**Six-rotor mapping drone: product brief**

**Who needs it, and why**
- Survey firms that turn aerial pictures of towns, quarries and building sites into 3D models.
- They want one flight to give vertical and oblique pictures, and want to fly other sensors on the same aircraft.

**What it does**
- Flies a planned route outdoors, light rain included, with five cameras: one looking straight down, four looking out at 45°.
- The camera modules are already chosen: APS-C, body 68 × 68 × 30 mm, barrel 74 mm across, 165 g each, 12 V. The oblique ones have 35 mm lenses.
- Takes another payload of up to 15 kg in the cameras' place.
- Shows the pilot on the ground which end is the front.

**Targets**
- 30 minutes in the air with the cameras.
- Average draw with the cameras of 3,400 W at most, from 44.4 V packs, which suit customers' chargers.
- At most 30 kg with batteries and cameras.
- At most 3 m across the turning rotors.
- Packed for a van, it stands within 1.05 × 1.05 m and 1 m high. One person packs and unpacks it without tools.
- No part of the aircraft in any picture.
- Lands at up to 1 m/s with full payload, on turf or concrete, without damage.

**Volume and cost**
- 80 a year.
- A premium product: mass and reliability come before piece cost, but tooling has to pay back at this volume.

**Shop and suppliers**
- A general engineering firm with the usual suppliers for electronics, rubber, textiles, castings, forgings, machining, plastics, sheet metal, printing and surface treatment. Composites are bought only as catalogue goods.

---

## What the aircraft has to lift and survive

The mass budget with cameras is 22.8 kg. Two packs alone take 10.7 kg. Composites come only from catalogues, so the plates and shells are aluminium and ASA, and I estimate 26 kg as built. I size the lift on that: with 15 kg in place of the 1.8 kg camera pod, about 39 kg, or 64 N a rotor.

- **Full thrust:** 122 N a rotor, so 732 N against 383 N of weight, a ratio of 1.9.
- **Landing:** I estimate 2,040 N a leg at 1 m/s on turf with full payload. Concrete is harder; see the check.

## Layout: three metres in the air, one metre in the van

| Choice | Alternative | Why it loses |
|---|---|---|
| 812 mm propellers, rotors on a radius of 880 | 600 mm | Hover power goes with 1/diameter: 2.8 × 812/600 = 3.8 kW, over the limit |
| | 955 mm, the most that 3 m allows with the same 68 mm tip gap | Uses up the 3 m and, with arms and legs 143 mm longer, all but 4 mm of the packed height |
| Arms fold down | Arms fold sideways | An arm reaches 597 mm from its hinge and the next hinge is 335 mm away, so arms would have to stack |
| Legs swing up | Fixed legs | A lowered strut stands in the side camera's view |
| Two 1.5 mm plates, 70 mm apart | One 3 mm plate of equal mass | 83 N m on a 30 mm spoke gives 1,800 MPa |

The folded arms use height that the legs already need. Motor pods hang 584 mm below the body's lower edge, and the ground is at 639.

## Hover power and rotors

At 26 kg each rotor lifts 42.5 N. Ideal power is 42.5 × 5.8 m/s = 246 W. With a propeller at 65% and a drive at 80%, six take 2.8 kW. The packs hold 2 × 26 Ah × 44.4 V = 2.31 kWh, and half an hour at 3.4 kW uses 74% of it.

Blades pivot on 6 mm shoulder screws, so they swing back along the arm for packing. At 3,800 rpm each pulls 2,060 N, or 36 MPa in double shear. Neighbouring rotors turn opposite ways.

| Axis | Needs | Has |
|---|---|---|
| Rotor, hover at 39 kg | 696 W / 288 rad/s = 2.4 N m | 2.8 N m lasting |
| Rotor, full thrust | 1,840 W / 398 rad/s = 4.6 N m | 4.8 N m peak |
| Leg, 49° down, where its drive is weakest | about 1.1 N m | 75 N × 40 mm = 3 N m |
| Arm fold, by hand | arm's weight, about 5.9 N m | brake, about 8 N m |

## Arms that hold themselves

Full thrust gives 122 N × 545 mm = 66.5 N m at the hinge. It presses the arm's root against the fork's web, 49 mm above the pin, with 1.36 kN, so the latch carries only the arm's weight on the ground. Landing with 2 × 2,040 N makes that weight 4,080 / 383 = 10.7 times as heavy, about 1.2 kN at the hook; latch, pin and fork have still to be worked out for it. The hook's face is square to its load, and that weight pulls it shut. A rubber pad in the fork brakes the hinge: a released arm should not drop, nor a spread one rattle. Rubber relaxes, and slips when wet, so the 8 N m must be measured wet and aged, and the pad made thicker if it nears 5.9.

The 40 × 38 mm tube sees 122 × 460 / 1,165 mm³ = 48 MPa where it leaves the root. Its stiffness matters more than its strength. The slowest hover turns at about 37 Hz, and I estimate that with carbon tubes, at about 80 GPa, the arms would flap together at 34 to 37 Hz. So the tubes are FR4, glass cloth in epoxy, which at about 25 GPa bends 3.2 times as far. Even if only half of the flapping comes from the tube, it falls to 37 / √(0.5 + 0.5 × 3.2) = 26 Hz. Sideways, where the plates' 30 mm spokes yield as much as a carbon tube would, the same sum turns 26 to 30 Hz into 18 to 21 Hz. The price is a softer arm: at full thrust the tube lets the rotor rise 122 × (460³ − 124³) / (3 × 25,000 × 23,300) = 7 mm.

## Legs out of the picture, and locked on the ground

Raised legs lie 4° under level. The oblique cameras see nothing higher than 45 − 19 = 26° below level, so the legs stay out of view.

In each leg's drive, a 12 V gearmotor turns an M8 screw, whose nut swings the leg through 75°; the stroke takes 72 / 12.5 = 5.8 s. At the bottom the nut's cross pin runs into a branch of the crank slots that lies parallel to the screw. Landing load then goes through the pin into the side plates, not into nut or bearings. With 2,040 N at 115 mm the leg brings 235 N m. Each crank presses on the pin with 3.7 kN, 4.7 mm from the side plate's middle: 350 MPa, in steel that yields at 600.

The aircraft stands on four rubber caps, with the skid tubes as springs up to 430 N a leg; beyond that the fittings at mid-skid touch the ground. Eight solid crosses carry landing shear between the plates; eight lighter bent ribs, with four of the crosses, carry the arms' shear.

## Cameras and payload

All five cameras bolt to one bent carrier on four rubber dampers, with a slack steel tether. Bowl and collar are only covers, with 2 to 3 mm of clearance, so scatter from forming cannot push a camera. The pod comes off shut, and its dampers unscrew from their studs. Another payload then bolts to four M4 posts, 352 × 203 mm apart, and uses the same socket.

## Materials and processes at 80 a year

| Pieces | Material | Process | What it asks of the shape |
|---|---|---|---|
| Centre plates | 7075 | laser | flat, no bends |
| Frame ribs, tray, camera carrier | 5052 | laser, bent | inside radii of 1 to 2 mm |
| Landing ribs | 6061, 5 mm | laser, feet milled and tapped | screws enter the edges |
| Forks, roots, motor mounts, caps, bases and bells, leg fittings | 6061 | turned, milled | cutter radii; masked seats |
| Motor shafts | 303 stainless | turned | all on one axis |
| Latches, hubs, cranks, retract sides | 7075 | milled, some from laser blanks | mostly flat outlines |
| Hinge pins, lead screws | tempered 420 | turned | no hardening afterwards |
| Body shell, belly pan, hood, bowl | ASA | thermoformed, routed | draft, rounded edges |
| Camera wells, 320 a year | ASA | injection moulded | draft of about 1° |
| Light housing, pod collar | PA12 | powder printed | bosses and ledges without tooling |
| Skid caps | EPDM | moulded | simple round form |

Carbon and FR4 tubes, blades, motor windings and magnet rings, speed controllers, packs and avionics are bought.

## Wires through a fold

Each arm takes two 12 AWG leads and a signal lead inside its tube. They cross the hinge 24 mm above the pin, so folding draws 24 × π/2 = 38 mm from a slack bow in the frame. The controller sits in the motor pod, where its plugs are reached under a cap. There is no main fuse, because one that blew would drop the aircraft; each pack's own protection cuts off a short. In flight that would drop it too, so a fuse for each arm, not in the model yet, must be worked out.

## Assembly and service

The lower plate comes first, with power board, forks, leg drives, spacers, wiring and ribs; then the upper plate, tray, belly pan, legs and camera pod. The shell goes on before the arms are pinned. To remove an arm, open the pod's cap, unplug it, and draw its clip and pin. Four thumb screws and the light's plug free the hood for changing packs.

## Check against the brief

The model that follows still lacks two changes called for here: landing buffers with softer caps, and a fuse for each arm. They hold up its release.

| Target | Verdict |
|---|---|
| 15 kg payload | Met on thrust by calculation, ratio 1.9, with only 4% of peak torque to spare at full thrust and, with the drive at 80%, about 310 A through two 150 A battery sockets, though only for seconds, as hover takes 6 × 696 W / 0.8 / 44.4 V = 118 A: the sockets' maker must confirm that peak, or full throttle be capped; to be tested; endurance then falls to an estimated 20 minutes |
| 30 minutes, 3,400 W with cameras | Met by calculation; to be tested in wind |
| 30 kg | Met: 22.8 kg budget, 26 kg estimated as built |
| 3 m across rotors | Met: 2,572 mm |
| Packed size | Met: 0.91 m by under 0.9 m, 0.85 m high |
| One person, no tools | Folding: met by finger latches and blades that swing by hand; lifting 26 kg alone is too much, so the packs come out first; lifting the other 26 − 10.7 = 15.3 kg: to be tested |
| Nothing in the pictures | Met by geometry: oblique views end 26° below level, raised legs lie at 4°, and the downward lens reaches 42 mm below the bowl, lower than all else |
| 1 m/s landing, full payload | **Missed on concrete**; no reserve on turf, to be tested |
| Light rain | To be tested; sealed motor bearings, potted controllers, hatch upstand and gasket |
| Planned route, five cameras | Autopilot, satellite receiver and camera trigger are in the model; to be flown |
| Front seen from the ground | Green window, 154 × 38 mm, 39° below level; brightness to be tested |
| Cost | Not costed; whether forming tools and moulds pay back at 80 a year has to be worked out before release |

On concrete at 1 m/s I estimate 4,300 N a leg, or 495 N m; the lock pin yields at about 400, and crosses and plates bend too. On turf the plates just reach yield. A third of that speed on concrete should be safe, at about 4,300 / 3 + 191 = 1,620 N a leg. Stronger legs and plates would cost mass on every flight. Instead, each fitting at mid-skid needs a rubber buffer under it, and deeper, softer caps that give as far, or the skid tubes would have to bend with it and could break. The travel, still to be worked out, must keep 1 m/s on concrete well below the 2,040 N of turf. Packing leaves nearly 150 mm of height for them.

The other weak spot is vibration. The arms must flap at 30 Hz or less to stay clear of the slowest hover, and the 26 Hz is only an estimate. That needs a tap test before the first flight. The camera pod rings on its dampers at about 20 Hz, close to the arms, so the test must also show that they don't shake each other. If they do, the pod needs softer dampers.

design.py (build123d, millimetres) builds the pieces and their assembly, and ends with product, the parts list, where each made piece names the folder of its shop programs. Its other words: bodies: what moves as one, the first standing still; joins: how the copies of a body hold; joints: a tree, each at 0 in the pose drawn; stops: copies that meet at the end of a range; couples: gears, screws, belts and cables; followers: pushed along until they touch; springs: their two ends; cables: drawn only; order: each copy with the way it comes from, and how far; show: about six seconds of the product at work; bends: pressed aside as the other moves; carries: the load of its use; yearly: how many are made in a year; spec: the ratings, loads, sizes and flows of such a product; drives: what moves each axis; tools: tool points with their payload; balances: it walks, flies, swims or balances. Part 1 of 5:

FILE: design.py
"""Hexacopter mapping drone: six folding arms, two retracting T-legs and a five-camera pod."""

import functools
import math

from build123d import *



def sin(a):
    return math.sin(math.radians(a))


def cos(a):
    return math.cos(math.radians(a))


def tan(a):
    return math.tan(math.radians(a))


def polar(r, a, side=0):
    """The point r out along the direction a."""
    return (r * cos(a) - side * sin(a), r * sin(a) + side * cos(a))


def circle_of(r, count, start=0):
    return [polar(r, start + k * 360 / count) for k in range(count)]


def four(x, y):
    return [(x, y), (-x, y), (-x, -y), (x, -y)]


UP = (Align.CENTER, Align.CENTER, Align.MIN)
DOWN = (Align.CENTER, Align.CENTER, Align.MAX)
CLEAR = {3: 3.4, 4: 4.5, 5: 5.5}  # clearance holes, ISO 273 medium
SINK = 2.24  # ISO 10642 head, in screw diameters
LEAD_IN = 0.4
GLUE, SEAT_PLAY, JOURNAL_PRESS = 0.1, 0.03, 0.006

# ---- Airframe. Heights count from the lower edge of the body's walls.
ROTOR_R = 880
ARM_ANGLES = [270, 330, 30, 90, 150, 210]
LEG_ANGLES = [0, 180]
STRIP_ANGLES = [300, 60, 120, 240]
ARM_Z = 37
BODY_R, END_HALF, FACET_HALF = 324, 112, 30
BODY_OUTLINE = [polar(BODY_R, a, s * (END_HALF if a in (90, 270) else FACET_HALF)) for a in ARM_ANGLES for s in (-1, 1)]

# Centre plates
PLATE_T, PLATE_GAP, LOWER_TOP = 1.5, 70, 4
LOWER_Z, UPPER_Z = LOWER_TOP - PLATE_T, LOWER_TOP + PLATE_GAP
UPPER_TOP = UPPER_Z + PLATE_T
PLATE_INSET, PLATE_RIM, PLATE_HUB_R, SPOKE_W, STRIP_W, WINDOW_R = 5, 8, 112, 30, 22, 6
# The arm tubes are FR4, a third as stiff as carbon, so an arm flaps at 26 Hz or less and rings sideways at 18 to 21 Hz,
# well under the 37 Hz of the slowest hover; carbon tubes would lift the flapping onto the rotor's speed.
FORK_WINDOW, FORK_WINDOW_X = (18, 30), -34
LOWER_EYE_R, UPPER_EYE_R = 56, 82
SPACER_D, SPACER_RS, POST_L, POST_R = 8, (100, 203), 40, 270
PAYLOAD_ANGLES = [a for a in ARM_ANGLES if a not in (90, 270)]
# A payload takes the camera pod's place: it bolts flat on four steel posts, which screw through the lower plate into the outer spacers, and uses the pod's socket
PAYLOAD_POSTS, PAYLOAD_POST_L, PAYLOAD_TAP, PAYLOAD_WAY = [polar(SPACER_RS[1], a) for a in PAYLOAD_ANGLES], 10, 7, 10
HOOD_POSTS, POST_PAD_R = [(s * 188, y) for y in (-88, 128) for s in (1, -1)], 9  # a finger passes round each knob, and the hood fits one way only
SHELL_POSTS = [polar(POST_R, a) for a in STRIP_ANGLES]
PAN_SCREWS = [polar(245, a) for a in STRIP_ANGLES] + [(0, 265), (0, -265)]
CLINCH_D, STUD = 4.2, (4, 6)  # self-clinching M3 standoff and M4 stud, in the hardened grade for 7075

# Ribs: crosses that stand between the plates and carry the shear of the arms; each stands on a bent foot, and is screwed by two flanges
RIB_T, RIB_BAR, RIB_SPAN, RIB_TAB, RIB_PLAY, RIB_CORNER = 1.5, 7, 72, (6, 1.4), 0.2, 3
RIB_BEND_R, RIB_FLANGE, RIB_FOOT_W, RIB_TIE, RIB_SCREW_AT = 1.5, (12, 11), 20, (3.5, 4), (33, 7.5)  # flange: width, length; tie: above the plate, height
ARM_RIB_RS, LEG_RIB, LEG_RIB_TURN, LEG_STRIP_W = (151.5, 249), (132, 36), 17, 22
PAYLOAD_RIB_AT = [(ARM_RIB_RS[0], a) for a in PAYLOAD_ANGLES]
RIBS = [Location((*polar(r, a), 0), a) for a in ARM_ANGLES for r in ARM_RIB_RS if (r, a) not in PAYLOAD_RIB_AT]
LEG_RIBS = [Location((*polar(LEG_RIB[0], a, s * LEG_RIB[1]), 0), a - s * LEG_RIB_TURN + 180 * (s < 0)) for a in LEG_ANGLES for s in (1, -1)]
RIB_SCREWS = [tuple((rib * Pos(s * RIB_SCREW_AT[0], RIB_T / 2 - RIB_SCREW_AT[1])).position)[:2] for rib in RIBS for s in (1, -1)]
# Landing ribs carry the weight of packs and payload to the legs: solid crosses, whose four feet are screwed to both plates
LANDING_RIB_T, LANDING_RIB_BAR, LANDING_RIB_FOOT = 5, 4, (6, 5)  # foot: width, height
LANDING_TAB_W, LANDING_TAB_SPAN, LANDING_TAB_PLAY = 4, 60, 0.6  # two tabs stand in slots of the lower plate until the screws are in; play across the sheet
LANDING_RIBS = LEG_RIBS + [Location((*polar(r, a), 0), a) for r, a in PAYLOAD_RIB_AT]
LANDING_RIB_SCREWS = [tuple((rib * Pos(s * RIB_SPAN / 2, 0)).position)[:2] for rib in LANDING_RIBS for s in (1, -1)]

# Shells
SKIN, SKIN_R, POST_HOLE = 1.2, 5, 5.5
SHELL_DRAFT = 1.5
DECK_Z, DECK_HALF, DECK_SLOPE = UPPER_TOP + POST_L + SKIN, 198, 13
NOTCH_W, NOTCH_H = 56, 77
HATCH_HALVES, HATCH_R = [(156, 218), (100, 298)], 20
COAMING, COAMING_DRAFT, COAMING_R = (8, 5), 5, 2.5  # height and width of the upstand that keeps water on the deck out of the hatch
SWITCH_AT, SWITCH_D, DATA_D = (70, 95), 7.2, 16  # safety switch in the tail wall, and opposite it the socket for the cameras' data
PAN_SKIN, PAN_STANDOFF, PAN_INSET, PAN_BEVEL, PAN_RIM, PAN_DRAFT = 1, 8, 2, 24, 3.5, 3
PAN_Z = LOWER_TOP - PAN_STANDOFF - PAN_SKIN
POD_SOCKET_AT, POD_SOCKET_PAD, POD_SOCKET_WAY = (-32, 212), 26, 20  # behind the pod, where a hand reaches its plug
# The gasket is soft EPDM foam, 8 kPa at a third: 18 N from each thumb screw squeeze it down to the stops, which also keep the screws in the hood
GASKET, GASKET_OUT, HOOD_STOP = (5, 6), 0.6, (8, 4, 4)
HOOD_Z, ROOF_Z = DECK_Z + HOOD_STOP[2], 214
DRAIN_D = 3.4
HOOD_FOOT = [(166, 253), (106, 307)]  # the corners of one quarter; the tail end mirrors the front
HOOD_FLANGE, HOOD_EAR = [(176, 257), (111, 318)], (10, 6)  # ear: half width, blend
HOOD_LEAN = (10, 6, 3)  # side, corner facet, end
HOOD_R = 8
GUSSET_FOOT, GUSSET_BACK, GUSSET_WEB = (18, 4), (14, 82, 1.6), (2, 10)  # on each ear, and up the wall to the roof: the ear gives 0.4 under its screw

# Light housing on the hood's front
CHIN, BROW = (323, 123), (364, 173)  # forward and up
NOSE_TIP, NOSE_CREST = (369, 188), (332, 214)
NOSE_HALF, NOSE_TAPER, NOSE_CORNER, NOSE_WALL, NOSE_R = 107, 14, 14, 1.6, 5
NOSE_WRAP = 4  # its rim reaches back over the hood's rounded edges, and is sealed to them
NOSE_SCREWS, NOSE_BOSS, PILOT_D = [(x, z) for x in (-88, 88) for z in (131, 203)], 8, 2.3
LENS, LENS_UP, LENS_LEDGE, BEZEL = (154, 38, 3), 38, 3, (2, 2.5, 0.8)  # bezel: margin, width, height
LIGHT_BOARD, LIGHT_DEPTH, LIGHT_SCREWS = (150, 30), 14, [(-68, 0), (68, 0)]
NOSE_DRAINS, JACK_AT, JACK_D, JACK_BARREL = [(-60, -313), (60, -313)], (60, 60), 8, (5.5, 9)  # DC jack 5.5 x 2.1
BOARD_T = 1.6

# ---- Arm fold. x counts outward from the hinge pin. Thrust presses the root on the fork's web.
FOLD_R, FOLD_Z, FOLD_RANGE = 335, 13, 90
STOP_X = BODY_R - FOLD_R
FORK_W, FORK_GAP, FORK_BACK, FORK_WEB, FORK_LUG_R = 54, 39, -49, 4, 9
FORK_SHOULDER = (-3, 58)
FORK_SCREWS = [(x, s * (FORK_W + FORK_GAP) / 4) for x in (-43, -31) for s in (1, -1)]
FORK_RELIEF, FORK_CORNER, CHEEK_ROOF = (-19, 13, 50), 6.5, 59  # its front, floor and roof, which is higher in the cheeks
SILL, SILL_R = (-21, 21), 4.2  # back and top of the web's thick foot, on which the folded root's heel bears
FORK_TAP, WIRE_WAY, GROMMET_WALL, GROMMET_LIP = 10, 24, 2, 1
PIN_D, PIN_PLAY, PIN_HEAD, PIN_END_PLAY = 8, 0.04, (12, 1.5), 0.4
CLIP_GROOVE, CLIP, PIN_TAIL = (6, 0.8), (12, 5.3, 0.7), 1.7  # DIN 6799 size 6: outside, mouth, thickness
BUSH_D, BUSH_L, BUSH_FLANGE = 10, 8.5, (15, 1)
ROOT_W, ROOT_TOP, ROOT_FRONT, ROOT_LUG_R, ROOT_EDGE_R, ROOT_BORE = 36.8, 66, 11, 10.7, 4, 33
ROOT_HEEL, ROOT_MOUTH = (4, 9), 0.6  # the mouth of the wire bore is bevelled for the leads
ROOT_HOLES, ROOT_HOLE = [(s * 12, 56.5) for s in (1, -1)], (9, 19)  # lightening holes in the stop face: diameter, depth
# Fold brake: the root's lug presses into a pad of 90 Shore A with about 1.1 kN. Its friction, 8 N m, is more than the arm's 5.9,
# so a released arm can't fall, a folded one can't swing, and a spread one doesn't rattle; 5 to 25 N at the motor move it
BRAKE, BRAKE_R, BRAKE_SQUEEZE, BRAKE_ROOM = (27, 10, 6), 3, 1.2, 0.5
BRAKE_FLOOR = BRAKE_SQUEEZE - ROOT_LUG_R - BRAKE[2]
COLLAR, SLEEVE_D, SLEEVE_END, END_RING = (48, 25), 44, 85, (47, 8)
TUBE_D, TUBE_BORE, TUBE_START = 40, 38, 15
# Short screws in root and motor mount enter holes of the tube and end flush with its bore: they set the rotor's axis upright and keep the tube in
ROOT_SCREW_X, MOUNT_SCREW_X, TUBE_SCREW_L, TUBE_SCREW_SEAT, TUBE_HOLE = 81, -66, 4, 6.5, 3.1
TUBE_SCREW_R = TUBE_BORE / 2 + TUBE_SCREW_L

# Latch
LATCH_AT, LATCH_W, LATCH_SLOT, LATCH_PIN, LATCH_BOSS_R, LATCH_RANGE = (-19, 63), 8, 8.4, (4, 16), 4.5, 18
# The hook's face is square to its load and bears 3 above the pivot, so the arm's weight pulls it shut, without friction.
# Under load it can't be lifted; it passes the catch's edge only while the arm is held up on its stop.
HOOK_X, HOOK_PLAY, HOOK_DEPTH, HOOK_ROOM = 19, 0.5, 4, 3.2
CATCH_X, CATCH = LATCH_AT[0] + HOOK_X - HOOK_PLAY, (13, 12, HOOK_DEPTH)  # pocket in the root: its back wall; length, width, depth
HOOK_FACE = [(HOOK_X, ROOT_TOP - LATCH_AT[1] + up) for up in (HOOK_ROOM, -HOOK_DEPTH)]
LATCH_OUTLINE = [(-17, 0.5), (-14, 0.5), (-14, 3), (6, 3), *HOOK_FACE, (22, HOOK_FACE[1][1]), (29, 6.5), (37, 9.5), (36, 12.5), (28, 10.5), (13, 10.5), (4, 7.5), (-17, 7.5)]
LATCH_FLOOR = LATCH_AT[1] + LATCH_OUTLINE[0][0] * sin(LATCH_RANGE) + LATCH_OUTLINE[0][1] * cos(LATCH_RANGE)
LATCH_HEEL = LATCH_OUTLINE[3]  # with the arm folded, a heel under this corner rests on the slot's floor, so the rising root meets the hook's ramp
LATCH_BLOCK_BACK, LATCH_ACCESS = -38, 6
SPRING_X, SPRING_FLOOR, SPRING_TOP, SPRING_SEAT = -10, 51, 68, 5.5
SPRING = dict(wire=0.7, outer=5, active_coils=12, free_length=22.5, fitted_length=SPRING_TOP - SPRING_FLOOR)  # 12 to 19 N: 3.4 to 5.3 N at the tab

# ---- Motor pod. z counts from the cap's underside; the arm lies toward -x.
POD_Z, POD_D = 18, 104
POD_AXIS = ARM_Z - POD_Z
CAP_T, CAP_FLOOR, CAP_RIM, CAP_SCREWS = 4, 1.2, 2, circle_of(47.5, 3)  # floor, rim and screws
CAP_DRAIN = (-43, 0)
CAP_EDGE, CAP_SEAM, CAP_TAB_GAP = 1, 0.6, 0.3
MOUNT_TOP, MOUNT_WALL, MOUNT_DECK, MOUNT_BOSS_R, MOUNT_CORNER, MOUNT_TAP = 38, 1.3, 2, 3.8, 6.5, 7
NECK_X, NECK_W, NECK_BLEND, NECK_BORE = -56, 44, 10, 28
NECK_HOLES, NECK_HOLE = [(-51.7, s * 18) for s in (1, -1)], (5.5, 30)  # lightening holes under the cap: diameter, depth
CLAMP_D, CLAMP_END, TUBE_END, TUBE_SOCKET = 43, -124, -60, TUBE_D + 0.05
LUG_W, LUG_BOTTOM, LUG_FLAT, LUG_START, LUG_BLEND, LUG_SPOT = 12, -14, -98, -73, 8.5, 8
SLIT_W, SAW_D, SAW_X = 1.6, 63, -89
CLAMP_SCREWS = [(-117, -8.5), (-104, -8.5)]
VENTS, VENT_D = circle_of(36.5, 6, 30), 23  # the motor's plug passes through one
TUBE_L = ROTOR_R + TUBE_END - FOLD_R - TUBE_START
ESC, ESC_AT, ESC_PAD = (54, 42, 14), (10, -8), 0.5
ESC_SIGNAL_Y, MR60, PHASE_PITCH = -18, (8.2, 20.5), 6.5

MOTOR_BEARING = (12, 24, 6)  # 6901 2RS C3: sealed against the rain that the bell lets in, with extra play for the pressed outer ring
# The outer rings are pressed into N7 seats, and are driven out through the waist. The inner rings slide on the shaft, and a wave spring preloads them
# against the end washer, which takes the thrust; with the end screw out, bell and shaft lift off.
MOTOR_PRESS, JOURNAL_PLAY = 0.02, 0.015
WAVE_SPRING, WAVE_GAP = (15.8, 12.3, 0.25, 1.5, 3), 1  # outside, bore, thickness, free height, waves
BASE_PILOT, BASE_BOTTOM, BASE_D, BASE_TOP, BASE_SHOULDER, BASE_WAIST = 30, 36, 50, 44, 33, 21.5
MOTOR_SCREWS, BASE_FLATS = circle_of(20, 4, 45), 37
STATOR_D, STATOR_BORE, STATOR_Z, STATOR_H, STATOR_TEETH, TUBE_TOP = 92, 30, 51, 10, 36, 63
STATOR_YOKE, STATOR_TOOTH, STATOR_SHOE, STATOR_SLOT = (33.5, 36), 2.8, 1, 1.8
STATOR_COIL, STATOR_END_TURN, STATOR_CARRIER = (8, 6), 2.2, (17, 32, 3)  # coil: length, width; carrier: hub and rim radius, spoke
COIL_R = (STATOR_YOKE[1] + STATOR_D / 2 - STATOR_SHOE) / 2
RING_D, RING_Z, RING_H, MAGNETS, AIR_GAP = 101.5, 50, 12, 42, 0.5
BELL_BOTTOM, BELL_SHOULDER, BELL_CROWN, BELL_TOP, BELL_STEP, BELL_WALL = 43, 73, (30, 81), 89, 100, 1.8
BELL_CEILING, BELL_EDGE = BELL_CROWN[1] - 2, 0.3
BELL_WINDOWS, BELL_WINDOW = 6, (22, 46, 7, 4.5)  # inner and outer radius, spoke, corner
SHAFT_HEAD, SHAFT_PRESS, SHAFT_HOLLOW, SHAFT_TAP = (16, 3), 0.04, (9, 36), 11
SHAFT_SPACER_D, END_WASHER = 15, (5.3, 15, 1.2)  # ISO 7093 M5

# Propeller
PROP_R, PIVOT_R = 406, 38
HUB_D, HUB_END_R, HUB_T, HUB_PLATE_T, HUB_SCREWS = 32, 10, 5, 3, circle_of(12.2, 4, 45)
HUB_HOLLOW = (18, 13)  # above the spigot: diameter, depth
BLADE_ROOT_T, BLADE_ROOT_R, BLADE_WEB, BLADE_SHIM = 10.5, 13.5, 8.5, (6.1, 12, 1)
DISC_SPRING, DISC_GAP = (12.5, 6.2, 0.35, 0.8), 0.5  # DIN 2093 C 12.5, one on each side: 140 N, whose friction keeps a stowed blade in place
HUB_TOP = BELL_TOP + HUB_T + BLADE_ROOT_T + 2 * (BLADE_SHIM[2] + DISC_GAP)
BLADE_Z = (BELL_TOP + HUB_T + HUB_TOP) / 2
SHOULDER = (6, 20, 5, 9.5)  # ISO 7379: shoulder and its length, thread and its length
# The shoulder passes right through the hub, and the nut clamps a hardened washer on its end with 3.5 N m; the hub bears only the disc springs
PIVOT_WASHER, PIVOT_RECESS = (10, 5, 1), 11
BLADE_LAND, BLADE_SWING = 0.8, (-125.5, 126.5)
BLADE_ROWS = [  # radius, leading edge ahead of the pivot line and above the root's middle, chord, pitch angle, thickness
    (45, 11, 0, 22, 0, 8), (56, 13, 1, 27, 4, 7.5), (70, 17, 3, 33, 11, 7), (84, 23, 5, 44, 16, 6.5), (98, 29, 6.5, 61, 19, 6),
    (112, 30, 7, 75, 19, 6), (128, 29, 7, 78, 18, 5.8), (150, 28, 6.5, 73, 16.5, 5.4), (190, 27, 6, 62, 13, 4.6), (240, 25, 5.5, 51, 10.5, 3.8),
    (300, 24, 5, 40, 8.5, 3.2), (360, 22, 4.5, 30, 7, 2.6), (398, 21, 4, 24, 6.5, 2.2), (PROP_R, 17, 3.6, 16, 6.5, 1.8)]

# ---- Leg. x and z count from its pivot.
LEG_R, LEG_Z, LEG_DROOP, LEG_RANGE, LEG_L = 240, -26, 4, 75, 605
STRUT_D, STRUT_BORE, STRUT_START, STRUT_SHORT = 35, 33, 34, 15
LEG_ROOT_D, LEG_ROOT_FLATS, LEG_ROOT_BACK, LEG_ROOT_BORE, LEG_SLEEVE = 42, 37.6, -10, 29, (38.5, 105)
LEG_ROOT_HOLLOW = (35, 41)  # the bore is milled oval between the flats: height, depth
SKID_D, SKID_BORE, SKID_L = 22, 20, 680
# It stands on the four caps, with the tees 4 above the ground; the skid tubes are its springs, and bear 430 N a leg, twice the full load, before a tee touches.
SKID_CAP, SKID_CAP_DEPTH, SKID_CAP_GROOVES, SKID_CAP_GRIP = (38, 56), 49, (8, 17), 0.6
TEE_SOCKET, TEE_SLEEVE, TEE_HOLLOW = (38.5, 50), (26, 54), (31, -6)
TEE_NOSE = [(-4, TEE_SOCKET[0] / 2), (4, 17), (10.5, 12.5), (14.5, 4)]
TEE_CHEEK = (5, 25)  # a slanted flat each side leaves a land round the cross bore: half width at the tip, angle
TEE_LUG, TEE_LUG_BLEND, TEE_LUG_SPOT, TEE_SCREW_AT, TEE_SAW_AT = (10, 10, 26.5), 3.2, 6, (-45, 22.5), (-42, 47)  # pinch lug on the socket: length, width, reach
LOCATING_PIN, STRUT_PIN_L, SKID_PIN_L = (3, 1.8), 40, 28  # spring pins that square the skid to the pivot and centre it while the glue sets
ROOT_PIN_X, TEE_PIN_X = 50, -25
STRUT_L = LEG_L - STRUT_SHORT - STRUT_START

# It is sized for a landing at 1 m/s with full payload, 235 N m a leg: the lock pin then has 350 MPa, and yields at 400 N m.
CRANK_T, CRANK_ANGLE, CRANK_R, CRANK_END_R, CRANK_TIP_R, CRANK_SLOT_W, SLOT_W = 4, 135, 10, 7, 8.5, 8.5, 8.1
# The bush locates each crank. One dowel, pressed through the leg root, clocks both in slots that take up any error of spacing; each end carries 4.2 kN.
CRANK_SCREW_X, CRANK_DOWEL_X, CRANK_DOWEL, DOWEL_SLOT = 15, 28, (6, 45), (6.6, 6.02)
PIN_LINE, SCREW_LINE = 40, 51
NUT_UP, NUT_DOWN = PIN_LINE / tan(CRANK_ANGLE), PIN_LINE / tan(CRANK_ANGLE - LEG_RANGE)
# Down lock: the nut's pin runs on into a branch of the cranks' slots that lies parallel to the screw, and is on its flat from x = 27.
# Landing loads then go through the pin into the side plates, and none into nut, screw or bearings.
# The cranks' toes keep the leg from falling past the branch; they stand clear of the tail block, and the branch's rounded lips lead the pin in
NUT_LOCKED, CRANK_TOE, TOE_GAP, BRANCH_LIPS = 32, (33, 50), 0.3, (2, 0.8)
NUT_SIZE, NUT_X, NUT_BOTTOM, NUT_PIN_WAY = (18, 37, 44), -2, 33, 8.4
SIDE_T, SIDE_TOP, SIDE_END, SIDE_SCREWS = 3, 91, 6, (57, 85)
SIDE_DOWEL, SIDE_DOWEL_Z = (4, 10), 45  # one in each side of each block, beside its bearing, sets it to the side plate
SIDE_WINDOW = [(-54, 50), (14, 50), (14, 84), (-33, 84), (-33, 66), (-54, 66)]
SIDE_FOOT, SIDE_GUSSET = [(-33, 14), (-12, -13), (16, -13), (36, -2)], (-50, 23)
BLOCK_T, BLOCK_W, BLOCK_XS, BLOCK_SCREW_Y, BLOCK_WINDOW = 8, FORK_W - 2 * SIDE_T, (-62, 44), 20, (32, 33, 79.5)
BLOCK_BOTTOM, BLOCK_TAP, SIDE_TAP = LOWER_TOP - LEG_Z, 8, 8.5
# Both bearings are pressed on the bare screw, by their inner rings and up to its shoulders. Their outer rings slide into the blocks, so no press force
# goes through balls or gearmotor, and are bonded with a medium-strength retaining compound: 0.6 MPa at the drive's peak, with a lip behind each
SCREW_BEARINGS, BLOCK_LIP = ((8, 16, 5), (5, 16, 5)), 13  # 688 and 625
LEAD_D, LEAD_PITCH, LEAD_COLLAR, LEAD_END_PLAY, SET_SCREW_X = 8, 1.25, (14, -57.3, -51.8), 0.3, -54.5
GEARMOTOR, GEARMOTOR_SHAFT, GEARMOTOR_SCREW_Y = (28, 62), (4, 14, 1.5), 11
# A small magnet in the nut passes 6 from two Hall switches, which trip when it is 4.5 +-1 short of their middles, and that is 2 before each end stop.
# So "down" is told at x = 30, with the pin 3 onto the flat, and holds to the stop; the motor runs on to it by its encoder.
MAGNET, MAGNET_PLAY, MAGNET_X, MAGNET_FLOOR, MAGNET_PILOT = (5, 3), 0.1, -5, 2, 11  # it goes in from the far side, and a screw across its hole shuts it in
HALL, HALL_Z, HALL_PITCH, HALL_REACH, HALL_EARLY = (20, 11, 3), 72, 14, 4.5, 2
HALL_XS = [end + MAGNET_X + s * (HALL_REACH - HALL_EARLY) for end, s in ((NUT_UP, -1), (NUT_LOCKED, 1))]
LEG_WAY = (LEG_R - 57, LEG_R + 39, FORK_W + 1)  # the opening for the retract: from, to, width
UPPER_LEG_WAY = 24  # the upper plate keeps wide strips, which a landing compresses
PAN_WAY = (LEG_R - 38, LEG_R + 42, FORK_W + 2)

# ---- Camera pod
WELL_ANGLES, WELL_R, WELL_SIDE, WELL_Z, WELL_TILT = [270, 0, 90, 180], 156, 36, -99, 45
DAMPER, DAMPER_WAIST, DAMPER_TAP, DAMPER_MOUTH = (15, 25), 10, 6, 0.6  # the pod rings on them at about 20 Hz, well under the rotors' 38
DAMPER_R, DAMPER_SIDE, DAMPER_WAY, DAMPER_PAD = 156, -5, 24, (26, 50)
DAMPERS = [polar(DAMPER_R, a, DAMPER_SIDE) for a in WELL_ANGLES]
# The pod comes off shut: its plug, the tether's screw, and four screws that a key reaches through a slot in each well. Their heads can't pass the slots
POD_SPACER, KEY_SLOT, LID_SCREW_SIDE = (8, 4.2, 22), (9.5, 6), -17
LID_SCREWS = [polar(DAMPER_R, a, LID_SCREW_SIDE) for a in WELL_ANGLES]
POD_PLATE_R, POD_PLATE_T, POD_PLATE_EYE = 171, 0.5, 10  # the pod's closed lid
BOWL_TOP = LOWER_Z - DAMPER[1] - POD_PLATE_T
BOWL_R, BOWL_WAIST, BOWL_FLAT_R, BOWL_BOTTOM, BOWL_WALL = 188, -55, 115, -132, 1.3
BOWL_RIM, BOWL_DRAFT = -36, 2  # the seam under the collar
RIM_ANGLES = [57, 147, 237, 337]  # one is out of step, so that the bowl fits one way only
COLLAR_MOUTH, COLLAR_LIP, COLLAR_GAP, COLLAR_BOSS, COLLAR_SCREWS = 165, 4, 0.2, (11, 9), [polar(163, a, -31) for a in WELL_ANGLES]
# The formed rim may be 0.5 thicker than drawn, and 1 off in radius. The collar's lip stands clear of it, and the lugs hang on tabs that give 1.5 either way
LIP_CLEAR, RIM_TAB = 2, (12, 1.4)
RIM_SCREW_Z, RIM_LUG, RIM_LUG_LEAD, BOWL_DRAIN = -46, (9, 10, 0.1), 1.6, (50, 50)  # lug: depth, width, play
WELL_D, WELL_WALL, WELL_DEPTH, WELL_DRAFT, WELL_LIP_R, EYEBROW = 108, 1.5, 26, (0.8, 1), 0.6, (207, -72, 118)
SCOOP_AT, SCOOP_D, SCOOP_DEPTH, SCOOP_WALL = (-27, -38), (150, 96), 28, (45, 47, 5)  # its flat wall: direction, distance, draft
SCOOP_R, COVER_GAP, WELL_GAP = 2, 2.5, 3  # the bowl is a cover, and touches neither cameras nor wells, whatever forming and bending scatter
CAMERA, CAMERA_LENS, CAMERA_SCREWS, CAMERA_GLASS = (68, 30), (74, 27), four(29.5, 29.5), (60, 2)
CAMERA_BACK_SCREWS, CAMERA_LEADS = [(x, y) for x in (24, -24) for y in (-8, 24)], [(-7, 8), (7, 8)]  # leads: supply and shutter, USB
# Carrier: one bent plate that all five cameras are bolted to by their backs, and that hangs on the dampers by four ears
CARRIER_T, CARRIER_BEND_R, CARRIER_BAR = 2, 2, 14
EAR_R, EAR_SIDES = 163, (LID_SCREW_SIDE - 5, DAMPER_SIDE + 8)
CARRIER_Z = BOWL_BOTTOM + SCOOP_DEPTH + BOWL_WALL + COVER_GAP + CAMERA[1]
CARRIER_TOP = CARRIER_Z + CARRIER_T
WING_HALF, WING_TOP, WING_WINDOWS, CARRIER_SCREW_HOLE = 30, 30, [((0, 7), (34, 30)), ((-38.5, 7), (15, 30))], 3.2
TETHER_POST, TETHER_AT = 150, (30, SCOOP_AT[1] - CAMERA_BACK_SCREWS[1][1])  # a slack steel rope from a payload post to the carrier keeps the pod if the dampers tear
TRIGGER_BOARD, TRIGGER_AT, TRIGGER_SCREWS = (66, 40), (46, SCOOP_AT[1] - CAMERA_BACK_SCREWS[0][1]), [(-28, 0), (28, 0)]
TRIGGER_INPUTS, TRIGGER_OUTPUTS = [(20, 13), (-20, 13)], [(11 * k, -13) for k in (1, 2, 0, -1, -2)]

# ---- Batteries and avionics
BATTERY, BATTERY_GAP, BATTERY_LEADS_Z = (125, 215, 92), 2, 150
TRAY_T, TRAY_BEND_R, TRAY_WALL, TRAY_HALF, TRAY_CORNER = 1, 1, 24, (128, 110), 10
TRAY_FLARE, LINER_FOOT = (10, 30), 8  # the end walls and their foam liners lead a pack in: length, angle
TRAY_WINDOWS = [((0, 0), (150, 132))] + [((x, 0), (30, 144)) for x in (-107, 107)]
PAD, PAD_Y = (240, 22, 6), 82
BUMPER, BUMPER_UP = (80, 14, 2), 16
STRAP_W, STRAP_T, STRAP_Y, STRAP_SLOT, STRAP_SEAM = 25, 1.5, 58, (27, 4, 15), 20
BUCKLE = (40, 31, 8)
BATTERY_Z = UPPER_TOP + TRAY_T + PAD[2]
SOCKET_R, SOCKET, SOCKET_PITCH, SOCKET_PAD_R = 162, (35, 14, 16), 46, 29  # QS8 panel socket
POWER_BOARD_R, POWER_SCREWS, POWER_STANDOFF, POWER_PLUG_R = 76, [polar(66, a) for a in STRIP_ANGLES], 10, 56
POWER_Z = LOWER_Z + POWER_STANDOFF
XT60, XT60_PITCH, XT60_HOLE, POLE_PITCH = (8.2, 15.6, 16), 7.2, 4.5, 18
BATTERY_PAD_R, BATTERY_PAD_PITCH, BATTERY_PAD_HOLE, SIGNAL_PLUG_R, FEED_PLUG_R, PILOT_PLUG = 26, 14, 4.4, 68, 48, (0, -12)
TAPE_T = 2
# Each arm's three leads lie in one braided sleeve, which is tied to both spacers and passes the ribs on the side away from the leg.
# Beyond the outer tie it bows out sideways, and the fold takes 38 of the bow's 49. x counts along its slope, from the fork's grommet
LOOM, LOOM_SLOPE, LOOM_SIDES = (12.5, 11.7), 5, [1, -1, 1, -1, -1, 1]
LOOM_Y = (SPACER_D + LOOM[0]) / 2 + 0.05
LOOM_PATH = [(-236, LOOM_Y), (-104, LOOM_Y), (-63, 68), (-18, 0), (0, 0)]
LEAD_WIRE, BEND = 4.5, 3.5  # 12 AWG; every cable's bend radius, in diameters
TIE, TIE_SLANT = (2.5, 1), 45  # cable tie: band, thickness; it crosses spacer and sleeve aslant
MODULES = {  # length, width, height; direction and distance from the centre; the plate's top
    "Autopilot": ((46, 80, 30), 270, 155, UPPER_TOP),
    "Flight logger": ((48, 30, 12), 240, 205, UPPER_TOP),
    "Leg controller": ((48, 30, 12), 300, 205, UPPER_TOP),
    "Telemetry radio": ((48, 30, 12), 60, 217, UPPER_TOP),
    "Control receiver": ((48, 30, 12), 120, 217, UPPER_TOP),
    "Regulator 12 V": ((56, 34, 16), 300, 180, LOWER_TOP),
    "Regulator 5 V": ((56, 34, 16), 240, 180, LOWER_TOP),
    "Standby regulator": ((48, 30, 12), 120, 215, LOWER_TOP),
    "Camera hub": ((48, 44, 12), 90, 40, CARRIER_TOP)}
FEEDS = ["Regulator 12 V", "Regulator 5 V", "Standby regulator"]
TAPE, PORT, PORT_PITCH = (44, 22), (3, 9, 4.5), (11, 12)
MAST_Y, MAST, GNSS, GNSS_FLOOR = -265, (6, 110), (60, 16), 3  # in the nose, so that its compass is 400 from the battery leads
MAST_FEET = [(13, -6), (-13, -6), (0, 12)]  # unevenly spaced, so the compass fits one way only and can't turn; its screws are not magnetic
MASTS = [(x, MAST_Y + y) for x, y in MAST_FEET]


# ================================================================ Airframe
def rounded_inside(sketch, radius):
    """The sketch with each of its corners rounded where the sides leave room."""
    corners = [v for v in sketch.vertices() if all(e.length > 1.6 * radius for e in sketch.edges() if any(v.is_same(w) for w in e.vertices()))]
    fillet(corners, radius)


def rounded(corners, radius):
    with BuildSketch() as outline:
        Polygon(*corners, align=None)
        fillet(outline.vertices(), radius)
    return outline.sketch


def sheet_section(middle, thick, radius):
    """The section of a bent sheet, from the corners of its middle line and its inner bend radius."""
    with BuildSketch() as section:
        with BuildLine():
            FilletPolyline(*middle, radius=radius + thick / 2)
        trace(line_width=thick)
    return section.sketch


def quarters(corners):
    """A closed outline from the corners of one quarter."""
    return [*corners, *[(-x, y) for x, y in corners[::-1]], *[(-x, -y) for x, y in corners], *[(x, -y) for x, y in corners[::-1]]]


def facets_of(outline, z, leans):
    """A plane for each side of an outline at height z, leaning inward as it rises."""
    planes = []
    for a, b, lean in zip(outline, outline[1:] + outline[:1], leans):
        out = Vector(b[1] - a[1], a[0] - b[0]).normalized()
        planes.append(Plane((*a, z), z_dir=out * cos(lean) + Vector(0, 0, sin(lean))))
    return planes


def faceted(planes, inset, radius, sharp=None):
    """The solid behind all the planes, inset from them, with its edges rounded but for those in the plane sharp."""
    with BuildPart() as solid:
        Box(4 * BODY_R, 4 * BODY_R, 4 * BODY_R)
        for plane in planes:
            split(bisect_by=plane.offset(-inset), keep=Keep.BOTTOM)
        if sharp:
            split(bisect_by=sharp, keep=Keep.BOTTOM)
        fillet([e for e in solid.edges() if not sharp or abs(sharp.to_local_coords(e.center()).Z) > 0.01], radius - inset)
    return solid.part


def floor_at(z):
    return Plane((0, 0, z), z_dir=(0, 0, -1))


@functools.cache
def plate_web():
    """What both centre plates share: a rim, a hub, a spoke to each arm, two to each leg, and strips between them."""
    with BuildSketch() as edge:
        Polygon(*BODY_OUTLINE, align=None)
        offset(amount=-PLATE_INSET, kind=Kind.INTERSECTION)
        fillet(edge.vertices(), WINDOW_R)
    with BuildSketch() as windows:
        Polygon(*BODY_OUTLINE, align=None)
        offset(amount=-PLATE_INSET - PLATE_RIM, kind=Kind.INTERSECTION)
        Circle(PLATE_HUB_R, mode=Mode.SUBTRACT)
        pad, half = FOLD_R + FORK_BACK - WINDOW_R, FORK_W / 2 + 3
        for a in ARM_ANGLES:
            spoke = [(0, SPOKE_W / 2), (pad - FORK_W, SPOKE_W / 2), (pad, half), (BODY_R, half)]
            Polygon(*[polar(r, a, -s) for r, s in spoke], *[polar(r, a, s) for r, s in spoke[::-1]], align=None, mode=Mode.SUBTRACT)
        for a in STRIP_ANGLES:
            Rectangle(2 * BODY_R, STRIP_W, rotation=a, align=(Align.MIN, Align.CENTER), mode=Mode.SUBTRACT)
        for a in LEG_ANGLES:
            seat = [(LEG_R + BLOCK_XS[0] - BLOCK_T, BLOCK_SCREW_Y), (LEG_RIB[0] + RIB_SPAN / 3, half + 7), (BODY_R, half + 7)]
            Polygon(*[polar(r, a, -s) for r, s in seat], *[polar(r, a, s) for r, s in seat[::-1]], align=None, mode=Mode.SUBTRACT)
        with Locations(LEG_RIBS):
            Rectangle(RIB_SPAN + 3 * RIB_BAR, LEG_STRIP_W, mode=Mode.SUBTRACT)
        rounded_inside(windows, WINDOW_R)
    with BuildSketch() as web:
        add(edge.sketch)
        add(windows.sketch, mode=Mode.SUBTRACT)
        with PolarLocations((LEG_WAY[0] + LEG_WAY[1]) / 2, len(LEG_ANGLES)):
            RectangleRounded(LEG_WAY[1] - LEG_WAY[0], UPPER_LEG_WAY, WINDOW_R, mode=Mode.SUBTRACT)
        with PolarLocations(FOLD_R + FORK_WINDOW_X, len(ARM_ANGLES), ARM_ANGLES[0]):
            RectangleRounded(*FORK_WINDOW, WINDOW_R, mode=Mode.SUBTRACT)
        with Locations([polar(FOLD_R + x, a, y) for a in ARM_ANGLES for x, y in FORK_SCREWS] + [polar(r, a) for a in ARM_ANGLES for r in SPACER_RS]):
            Circle(CLEAR[4] / 2, mode=Mode.SUBTRACT)
        with Locations([polar(LEG_R + x, a, s * BLOCK_SCREW_Y) for a in LEG_ANGLES for x in BLOCK_XS for s in (1, -1)]):
            Circle(CLEAR[3] / 2, mode=Mode.SUBTRACT)
    return web.sketch


RIB_BEND_Y = PLATE_GAP / 2 - RIB_T - RIB_BEND_R
RIB_LIPS = [(RIB_SCREW_AT[0], RIB_FLANGE[0], 1), (-RIB_SCREW_AT[0], RIB_FLANGE[0], 1), (0, RIB_FOOT_W, -1)]  # place, width, at the top or bottom


def rib_web():
    """The flat of a rib between its bends; a tab at each lower corner enters a slot of the lower plate."""
    slope, half = math.degrees(math.atan2(PLATE_GAP, RIB_SPAN)), PLATE_GAP / 2
    with BuildSketch() as web:
        for s in (1, -1):
            Rectangle(2 * RIB_SPAN, RIB_BAR, rotation=s * slope)
        fillet(web.vertices().sort_by_distance((0, 0, 0))[:4], RIB_CORNER)
        with Locations((0, -half)):
            Rectangle(2 * RIB_SPAN, half + RIB_BEND_Y, align=(Align.CENTER, Align.MIN), mode=Mode.INTERSECT)
            with Locations((0, RIB_TIE[0])):
                Rectangle(RIB_SPAN - 2 * RIB_BAR, RIB_TIE[1], align=(Align.CENTER, Align.MIN))
            with GridLocations(RIB_SPAN, 0, 2, 1):
                Rectangle(RIB_TAB[0], 2 * RIB_TAB[1])
        chamfer(web.vertices().group_by(Axis.Y)[0], LEAD_IN)
        for x, width, s in RIB_LIPS:
            with Locations((x, s * (RIB_BEND_Y - RIB_TIE[1] / 2))):
                Rectangle(width, RIB_TIE[1])
    return web.sketch


def make_frame_rib():
    """Lies flat, with foot and flanges bent up."""
    with BuildPart() as rib:
        extrude(rib_web(), RIB_T)
        for x, width, s in RIB_LIPS:
            edge = s * (PLATE_GAP - RIB_T) / 2
            with BuildSketch(Plane.YZ.offset(x)):
                add(sheet_section([(s * (RIB_BEND_Y - 1), RIB_T / 2), (edge, RIB_T / 2), (edge, RIB_FLANGE[1])], RIB_T, RIB_BEND_R))
            extrude(amount=width / 2, both=True)
        with Locations([Location((s * RIB_SCREW_AT[0], PLATE_GAP / 2, RIB_SCREW_AT[1]), (90, 0, 0)) for s in (1, -1)]):
            Cylinder(PILOT_D / 2, 4 * RIB_T, mode=Mode.SUBTRACT)
    return rib.part


def landing_rib_web():
    """Each bar aims at the points where two screws pass through the plates."""
    slope = math.degrees(math.atan2(PLATE_GAP + PLATE_T, RIB_SPAN))
    with BuildSketch() as web:
        for s in (1, -1):
            Rectangle(2 * RIB_SPAN, LANDING_RIB_BAR, rotation=s * slope)
        with GridLocations(RIB_SPAN, PLATE_GAP - LANDING_RIB_FOOT[1], 2, 2):
            Rectangle(*LANDING_RIB_FOOT)
        Rectangle(RIB_SPAN + LANDING_RIB_FOOT[0], PLATE_GAP, mode=Mode.INTERSECT)
        fillet(web.vertices().sort_by_distance((0, 0, 0))[:8], RIB_CORNER)
        with Locations([(s * LANDING_TAB_SPAN / 2, -PLATE_GAP / 2) for s in (1, -1)]):
            Rectangle(LANDING_TAB_W, RIB_TAB[1], align=(Align.CENTER, Align.MAX))
        with Locations([(s * (LANDING_TAB_SPAN + RIB_SPAN - LANDING_TAB_W) / 4, -PLATE_GAP / 2) for s in (1, -1)]):
            Rectangle((RIB_SPAN - LANDING_TAB_SPAN + LANDING_TAB_W) / 2, LANDING_RIB_FOOT[1], align=(Align.CENTER, Align.MIN))
        chamfer(web.vertices().group_by(Axis.Y)[0], LEAD_IN)
    return web.sketch


def make_landing_rib():
    with BuildPart() as rib:
        extrude(landing_rib_web(), LANDING_RIB_T)
        with Locations([Location((x, y, LANDING_RIB_T / 2), (90, 0, 0)) for x, y in four(RIB_SPAN / 2, PLATE_GAP / 2)]):
            Cylinder(3 / 2, 2 * LANDING_RIB_FOOT[1] + 1, mode=Mode.SUBTRACT)
    return rib.part


def make_lower_plate():
    with BuildPart() as plate:
        with BuildSketch():
            add(plate_web())
            Circle(LOWER_EYE_R, mode=Mode.SUBTRACT)
            with PolarLocations((LEG_WAY[0] + LEG_WAY[1]) / 2, len(LEG_ANGLES)):
                RectangleRounded(LEG_WAY[1] - LEG_WAY[0], LEG_WAY[2], 1, mode=Mode.SUBTRACT)
            with PolarLocations(DAMPER_R + 3, len(LEG_ANGLES)):
                Rectangle(*DAMPER_PAD)
            with Locations(DAMPERS):
                Circle(STUD[0] / 2, mode=Mode.SUBTRACT)
            with Locations((POD_SOCKET_AT[0] / 2, POD_SOCKET_AT[1])):
                SlotCenterToCenter(-POD_SOCKET_AT[0], POD_SOCKET_PAD)
            with Locations(POD_SOCKET_AT):
                Circle(DATA_HOLE / 2, mode=Mode.SUBTRACT)
            with Locations((0, SPACER_RS[1])):
                Circle(CLEAR[4] / 2, mode=Mode.SUBTRACT)
            with Locations(RIBS):
                with GridLocations(RIB_SPAN, 0, 2, 1):
                    Rectangle(RIB_TAB[0] + RIB_PLAY, RIB_T + RIB_PLAY, mode=Mode.SUBTRACT)
            with Locations(LANDING_RIBS):
                with GridLocations(LANDING_TAB_SPAN, 0, 2, 1):
                    Rectangle(LANDING_TAB_W + RIB_PLAY, LANDING_RIB_T + LANDING_TAB_PLAY, mode=Mode.SUBTRACT)
            with Locations(LANDING_RIB_SCREWS):
                Circle(CLEAR[3] / 2, mode=Mode.SUBTRACT)
            with Locations(PAN_SCREWS + POWER_SCREWS):
                Circle(CLINCH_D / 2, mode=Mode.SUBTRACT)
            with PolarLocations((POWER_BOARD_R + PLATE_HUB_R) / 2 - 4, len(ARM_ANGLES)):
                SlotOverall(56, 24, rotation=90, mode=Mode.SUBTRACT)
        extrude(amount=PLATE_T)
    return plate.part


SOCKET_SPOTS = [Location((*polar(SOCKET_R, a), 0), a) for a in STRIP_ANGLES[1:3]]


def make_upper_plate():
    with BuildPart() as plate:
        with BuildSketch():
            add(plate_web())
            with Locations(SOCKET_SPOTS):
                RectangleRounded(2 * SOCKET_PAD_R, STRIP_W + 8, 3)
                RectangleRounded(SOCKET[0] + 0.6, SOCKET[1] + 0.6, 1, mode=Mode.SUBTRACT)
                with GridLocations(SOCKET_PITCH, 0, 2, 1):
                    Circle(CLEAR[3] / 2, mode=Mode.SUBTRACT)
            Circle(UPPER_EYE_R, mode=Mode.SUBTRACT)
            with Locations(HOOD_POSTS):
                Circle(POST_PAD_R)
            with Locations(HOOD_POSTS + SHELL_POSTS):
                Circle(CLEAR[4] / 2, mode=Mode.SUBTRACT)
            with Locations(RIB_SCREWS + LANDING_RIB_SCREWS + MASTS):
                Circle(CLEAR[3] / 2, mode=Mode.SUBTRACT)
        extrude(amount=PLATE_T)
    return plate.part


def hatch_outline():
    with BuildSketch() as hatch:
        for x, y in HATCH_HALVES:
            Rectangle(2 * x, 2 * y)
        fillet(hatch.vertices(), HATCH_R)
    return hatch.sketch


@functools.cache
def shell_form(inset, bottom):
    """The body's twelve walls and its deck, which falls away to each side and steps up round the hatch."""
    deck = [Plane.XY.offset(DECK_Z), *[Plane((s * DECK_HALF, 0, DECK_Z), z_dir=(s * sin(DECK_SLOPE), 0, cos(DECK_SLOPE))) for s in (1, -1)]]
    with BuildPart() as form:
        add(faceted(facets_of(BODY_OUTLINE, 0, [SHELL_DRAFT] * len(BODY_OUTLINE)) + deck, inset, SKIN_R, floor_at(bottom)))
        with BuildSketch(Plane.XY.offset(DECK_Z - inset)):
            offset(hatch_outline(), COAMING[1] - inset)
        extrude(amount=COAMING[0], taper=COAMING_DRAFT)
        fillet(form.edges().group_by(Axis.Z)[-1], COAMING_R - inset)
        fillet([e for face in form.faces().filter_by(Axis.Z) for hole in face.inner_wires() for e in hole.edges()], COAMING_R + inset)
    return form.part


TAIL_WALL = Plane((SWITCH_AT[0], BODY_R - SWITCH_AT[1] * tan(SHELL_DRAFT), SWITCH_AT[1]), x_dir=(1, 0, 0), z_dir=(0, cos(SHELL_DRAFT), sin(SHELL_DRAFT)))
DATA_WALL, DATA_HOLE = Plane(TAIL_WALL * Pos(-2 * SWITCH_AT[0], 0)), DATA_D + 0.5


def make_body_shell():
    with BuildPart() as shell:
        add(shell_form(0, 0))
        add(shell_form(SKIN, -1), mode=Mode.SUBTRACT)
        with PolarLocations(BODY_R, len(ARM_ANGLES), ARM_ANGLES[0]):
            Box(30, NOTCH_W, 2 * NOTCH_H, mode=Mode.SUBTRACT)
        with BuildSketch(Plane.XY.offset(DECK_Z)):
            add(hatch_outline())
            with Locations(HOOD_POSTS + SHELL_POSTS):
                Circle(POST_HOLE / 2)
        extrude(amount=2 * COAMING[0], both=True, mode=Mode.SUBTRACT)
        with Locations(TAIL_WALL):
            Cylinder(SWITCH_D / 2, 10, mode=Mode.SUBTRACT)
        with Locations(DATA_WALL):
            Cylinder(DATA_HOLE / 2, 10, mode=Mode.SUBTRACT)
    return shell.part


@functools.cache
def pan_form(inset, top):
    """The belly: flat, with a shallow bevel all round and a rim that slips inside the walls."""
    levels = [(PAN_Z + inset, PAN_INSET + PAN_BEVEL), (inset * 0.8, PAN_INSET + PAN_RIM * tan(PAN_DRAFT) + inset), (top, PAN_INSET + (PAN_RIM - top) * tan(PAN_DRAFT) + inset)]
    with BuildPart() as form:
        for z, margin in levels:
            with BuildSketch(Plane.XY.offset(z)) as level:
                Polygon(*BODY_OUTLINE, align=None)
                offset(amount=-margin, kind=Kind.INTERSECTION)
                fillet(level.vertices(), SKIN_R - inset)
        loft(ruled=True)
    return form.part


def pan_openings():
    with BuildSketch() as openings:
        with PolarLocations((PAN_WAY[0] + PAN_WAY[1]) / 2, len(LEG_ANGLES)):
            RectangleRounded(PAN_WAY[1] - PAN_WAY[0], PAN_WAY[2], 3.5)
        with Locations(DAMPERS):
            Circle(DAMPER_WAY / 2)
        with Locations(PAYLOAD_POSTS):
            Circle(PAYLOAD_WAY / 2)
        with Locations(POD_SOCKET_AT):
            Circle(POD_SOCKET_WAY / 2)
    return openings.sketch


def make_belly_pan():
    with BuildPart() as pan:
        add(pan_form(0, PAN_RIM))
        add(pan_form(PAN_SKIN, PAN_RIM + 1), mode=Mode.SUBTRACT)
        with BuildSketch(Plane.XY.offset(PAN_Z)):
            add(pan_openings())
            with Locations(PAN_SCREWS):
                Circle(CLEAR[3] / 2)
        extrude(amount=2 * PAN_STANDOFF, both=True, mode=Mode.SUBTRACT)
    return pan.part


HOOD_FACETS = facets_of(quarters(HOOD_FOOT), HOOD_Z, [HOOD_LEAN[k] for k in (1, 2, 1, 0, 1, 2, 1, 0)])
HOOD_FRONT = Plane((0, -HOOD_FOOT[1][1], HOOD_Z), x_dir=(1, 0, 0), z_dir=(0, -cos(HOOD_LEAN[2]), sin(HOOD_LEAN[2])))
NOSE_SPOTS = [HOOD_FRONT * Pos(x, z - HOOD_Z) for x, z in NOSE_SCREWS]
LIGHT_WAY = HOOD_FRONT * Pos(*JACK_AT)

JACK_HOLE = JACK_D + 0.2


@functools.cache
def hood_form(inset, bottom):
    return faceted(HOOD_FACETS + [Plane.XY.offset(ROOF_Z)], inset, HOOD_R, floor_at(bottom))


def flange_outline():
    half, blend = HOOD_EAR
    with BuildSketch() as flange:
        add(rounded(quarters(HOOD_FLANGE), HOOD_R))
        for x, y in HOOD_POSTS[::2]:
            with Locations((0, y)):
                SlotCenterToCenter(2 * x, 2 * half)
        fillet(corner_at(flange, *[(math.copysign(HOOD_FLANGE[0][0], x), y + s * half) for x, y in HOOD_POSTS for s in (1, -1)]), blend)
    return flange.sketch


def make_hood():
    with BuildPart() as hood:
        with BuildSketch(Plane.XY.offset(HOOD_Z)):
            add(flange_outline())
            with Locations(HOOD_POSTS):
                Circle(POST_HOLE / 2, mode=Mode.SUBTRACT)
        extrude(amount=SKIN)
        add(hood_form(0, HOOD_Z + SKIN / 2))
        add(hood_form(SKIN, HOOD_Z - 1), mode=Mode.SUBTRACT)
        fillet(hood.faces().sort_by(Axis.Z)[0].inner_wires().sort_by(SortBy.LENGTH)[-1].edges(), 2.2)
        with Locations(NOSE_SPOTS):
            Cylinder(CLEAR[3] / 2, 10, mode=Mode.SUBTRACT)
        with Locations(LIGHT_WAY):
            Cylinder(JACK_HOLE / 2, 10, mode=Mode.SUBTRACT)
    return hood.part


GUSSET_WALL = Plane((HOOD_FOOT[0][0] - SKIN * tan(HOOD_LEAN[0]), 0, HOOD_Z + SKIN), x_dir=(0, 1, 0), z_dir=(cos(HOOD_LEAN[0]), 0, sin(HOOD_LEAN[0])))


def make_hood_gusset():
    """Its back lies on z = 0, against the hood's wall; the foot leans out from it, and is solvent-welded on the ear."""
    (width, thick), (back, high, skin), (web, deep) = GUSSET_FOOT, GUSSET_BACK, GUSSET_WEB
    ear, reach = Plane.XZ.rotated((180 + HOOD_LEAN[0], 0, 0)), HOOD_POSTS[0][0] - GUSSET_WALL.origin.X
    with BuildPart() as gusset:
        Box(back, high, skin, align=(Align.CENTER, Align.MIN, Align.MIN))
        with BuildSketch(Plane.YZ):
            Polygon((0, 0), (high, 0), (high, 2 * skin), (thick, deep), (0, deep), align=None)
        extrude(amount=web / 2, both=True)
        with BuildSketch(ear):
            SlotCenterToCenter(2 * reach, width, rotation=90)
            with Locations((0, -reach)):
                Circle(CLEAR[4] / 2, mode=Mode.SUBTRACT)
        extrude(amount=thick)
        split(bisect_by=Plane.XY, keep=Keep.TOP)
        split(bisect_by=ear, keep=Keep.TOP)
    return gusset.part


def make_hood_gasket():
    """As cut, before it is squeezed; it runs inside the thumb screws."""
    with BuildSketch() as foot:
        Polygon(*quarters(HOOD_FOOT), align=None)
        fillet(foot.vertices(), HOOD_R)
    with BuildPart() as gasket:
        with BuildSketch():
            offset(foot.sketch, GASKET_OUT + GASKET[0])
            offset(foot.sketch, GASKET_OUT, mode=Mode.SUBTRACT)
        extrude(amount=GASKET[1])
    return gasket.part


def across(a, b):
    """The plane through two points (forward, up) of the nose's side view, and square to that view; it faces out."""
    return Plane((0, -a[0], a[1]), x_dir=(1, 0, 0), z_dir=(0, a[1] - b[1], a[0] - b[0]))


LENS_PLANE = Plane(across(CHIN, BROW) * Pos(0, LENS_UP))


def make_light_housing():
    sides = [Plane((s * NOSE_HALF, -CHIN[0], CHIN[1]), z_dir=(s * cos(NOSE_TAPER), -sin(NOSE_TAPER), sin(HOOD_LEAN[1]))) for s in (1, -1)]
    corners = [Plane((s * (NOSE_HALF - 2 * NOSE_CORNER), -NOSE_TIP[0], NOSE_TIP[1]), z_dir=(s * 0.7, -0.7, 0.15)) for s in (1, -1)]
    planes = [across(CHIN, BROW), across(BROW, NOSE_TIP), across(NOSE_TIP, NOSE_CREST), Plane.XY.offset(ROOF_Z), floor_at(CHIN[1]), *sides, *corners]
    back = Plane(HOOD_FRONT.origin, z_dir=-HOOD_FRONT.z_dir)
    outside = faceted(planes, 0, NOSE_R, back.offset(NOSE_WRAP))
    with BuildPart() as bosses:
        with Locations(NOSE_SPOTS):
            Cylinder(NOSE_BOSS / 2, 2 * NOSE_BOSS + 6, align=UP)
        for spot, (_, z) in zip(NOSE_SPOTS, NOSE_SCREWS):
            with Locations(spot * Pos(0, math.copysign(NOSE_BOSS, z - BROW[1]))):
                Box(NOSE_WALL, 2 * NOSE_BOSS, 2 * NOSE_BOSS, align=UP)
        with BuildSketch(LENS_PLANE):
            RectangleRounded(LENS[0] + 2 * NOSE_WALL, LENS[1] + 2 * NOSE_WALL, 2 * NOSE_WALL)
        extrude(amount=-LENS[2] - NOSE_WALL)
        with BuildSketch(LENS_PLANE.offset(-LENS[2])):
            for x, y in LIGHT_SCREWS:
                with Locations((x, y)):
                    Circle(NOSE_BOSS / 2)
                with Locations((x + math.copysign(NOSE_BOSS / 2 + 2, x), y)):
                    Rectangle(NOSE_BOSS + 1, 3)
        extrude(amount=LENS[2] - LIGHT_DEPTH)
        add(faceted(planes, NOSE_WALL / 2, NOSE_R, back), mode=Mode.INTERSECT)
    with BuildPart() as housing:
        add(outside)
        add(faceted(planes, NOSE_WALL, NOSE_R, back.offset(NOSE_WRAP + 1)), mode=Mode.SUBTRACT)
        add(hood_form(0, HOOD_Z), mode=Mode.SUBTRACT)
        add(bosses.part)
        with BuildSketch(LENS_PLANE):
            for out, mode in ((BEZEL[0] + BEZEL[1], Mode.ADD), (BEZEL[0], Mode.SUBTRACT)):
                RectangleRounded(LENS[0] + 2 * out, LENS[1] + 2 * out, 2 + out, mode=mode)
        extrude(amount=BEZEL[2])
        with BuildSketch(LENS_PLANE):
            RectangleRounded(LENS[0] + 0.6, LENS[1] + 0.6, 2.3)
        extrude(amount=-LENS[2], mode=Mode.SUBTRACT)
        with BuildSketch(LENS_PLANE):
            RectangleRounded(2 * LIGHT_SCREWS[1][0] - NOSE_BOSS - 2, LENS[1] - 2 * LENS_LEDGE, 2)
        extrude(amount=-LIGHT_DEPTH, mode=Mode.SUBTRACT)
        with Locations(NOSE_SPOTS):
            Cylinder(PILOT_D / 2, 10, align=UP, mode=Mode.SUBTRACT)
        with Locations([LENS_PLANE * Pos(x, y, -LIGHT_DEPTH) for x, y in LIGHT_SCREWS]):
            Cylinder(PILOT_D / 2, 9, align=UP, mode=Mode.SUBTRACT)
        with Locations([(x, y, CHIN[1]) for x, y in NOSE_DRAINS]):
            Cylinder(DRAIN_D / 2, 3 * NOSE_WALL, mode=Mode.SUBTRACT)
    return housing.part


def make_light_lens():
    with BuildPart() as lens:
        with BuildSketch():
            RectangleRounded(*LENS[:2], 2)
        extrude(amount=LENS[2])
    return lens.part


def bare_board(outline, screws):
    with BuildPart() as board:
        with BuildSketch():
            add(outline)
            with Locations(screws):
                Circle(3.2 / 2, mode=Mode.SUBTRACT)
        extrude(amount=BOARD_T)
    return board.part


def make_light_board():
    return bare_board(RectangleRounded(*LIGHT_BOARD, 2), LIGHT_SCREWS)


def make_trigger_board():
    return bare_board(RectangleRounded(*TRIGGER_BOARD, 2), TRIGGER_SCREWS)


def make_power_board():
    with BuildSketch() as outline:
        Circle(POWER_BOARD_R)
        for r, angles, pitch, d in ((POWER_PLUG_R, ARM_ANGLES, XT60_PITCH, XT60_HOLE), (BATTERY_PAD_R, STRIP_ANGLES[1:3], BATTERY_PAD_PITCH, BATTERY_PAD_HOLE)):
            with Locations([polar(r, a, s * pitch / 2) for a in angles for s in (1, -1)]):
                Circle(d / 2, mode=Mode.SUBTRACT)
    return bare_board(outline.sketch, POWER_SCREWS)


def make_battery_tray():
    side, end = ([(half + TRAY_T / 2, TRAY_T / 2), (half + TRAY_T / 2, TRAY_WALL)] for half in TRAY_HALF)
    end.append((end[1][0] + TRAY_FLARE[0] * sin(TRAY_FLARE[1]), TRAY_WALL + TRAY_FLARE[0] * cos(TRAY_FLARE[1])))
    with BuildPart() as tray:
        for plane, wall, length in ((Plane.XZ, side, TRAY_HALF[1]), (Plane.YZ, end, TRAY_HALF[0])):
            with BuildSketch(plane):
                add(sheet_section([*[(-u, z) for u, z in wall[::-1]], *wall], TRAY_T, TRAY_BEND_R))
            extrude(amount=length - TRAY_CORNER, both=True)
        with BuildSketch():
            for centre, size in TRAY_WINDOWS:
                with Locations(centre):
                    RectangleRounded(*size, WINDOW_R)
            with Locations(circle_of(SPACER_RS[0], len(ARM_ANGLES), ARM_ANGLES[0])):
                Circle(CLEAR[4] / 2)
        extrude(amount=TRAY_T, mode=Mode.SUBTRACT)
        with BuildSketch(Plane.YZ):
            with Locations((STRAP_Y, STRAP_SLOT[2]), (-STRAP_Y, STRAP_SLOT[2])):
                RectangleRounded(*STRAP_SLOT[:2], 1)
        extrude(amount=2 * TRAY_HALF[0], both=True, mode=Mode.SUBTRACT)
    return tray.part


# ================================================================ Camera pod
def bowl_form(radius, waist, flat, bottom, rim=None):
    """A flattened round body: flat below and widest at the waist. It rises on to the rim with draft, or rounds in again."""
    top = (radius + (rim - waist) * tan(BOWL_DRAFT), rim) if rim else (radius - (BOWL_TOP - waist), BOWL_TOP)
    with BuildPart() as form:
        with BuildSketch(Plane.XZ):
            with BuildLine():
                Polyline(top, (0, top[1]), (0, bottom), (flat, bottom))
                Spline((flat, bottom), (radius, waist), tangents=((1, 0), (tan(BOWL_DRAFT) if rim else 0, 1)), tangent_scalars=(1.2, 1.2))
                Line((radius, waist), top) if rim else RadiusArc((radius, waist), top, waist - BOWL_TOP)
            make_face()
        revolve(axis=Axis.Z)
    return form.part
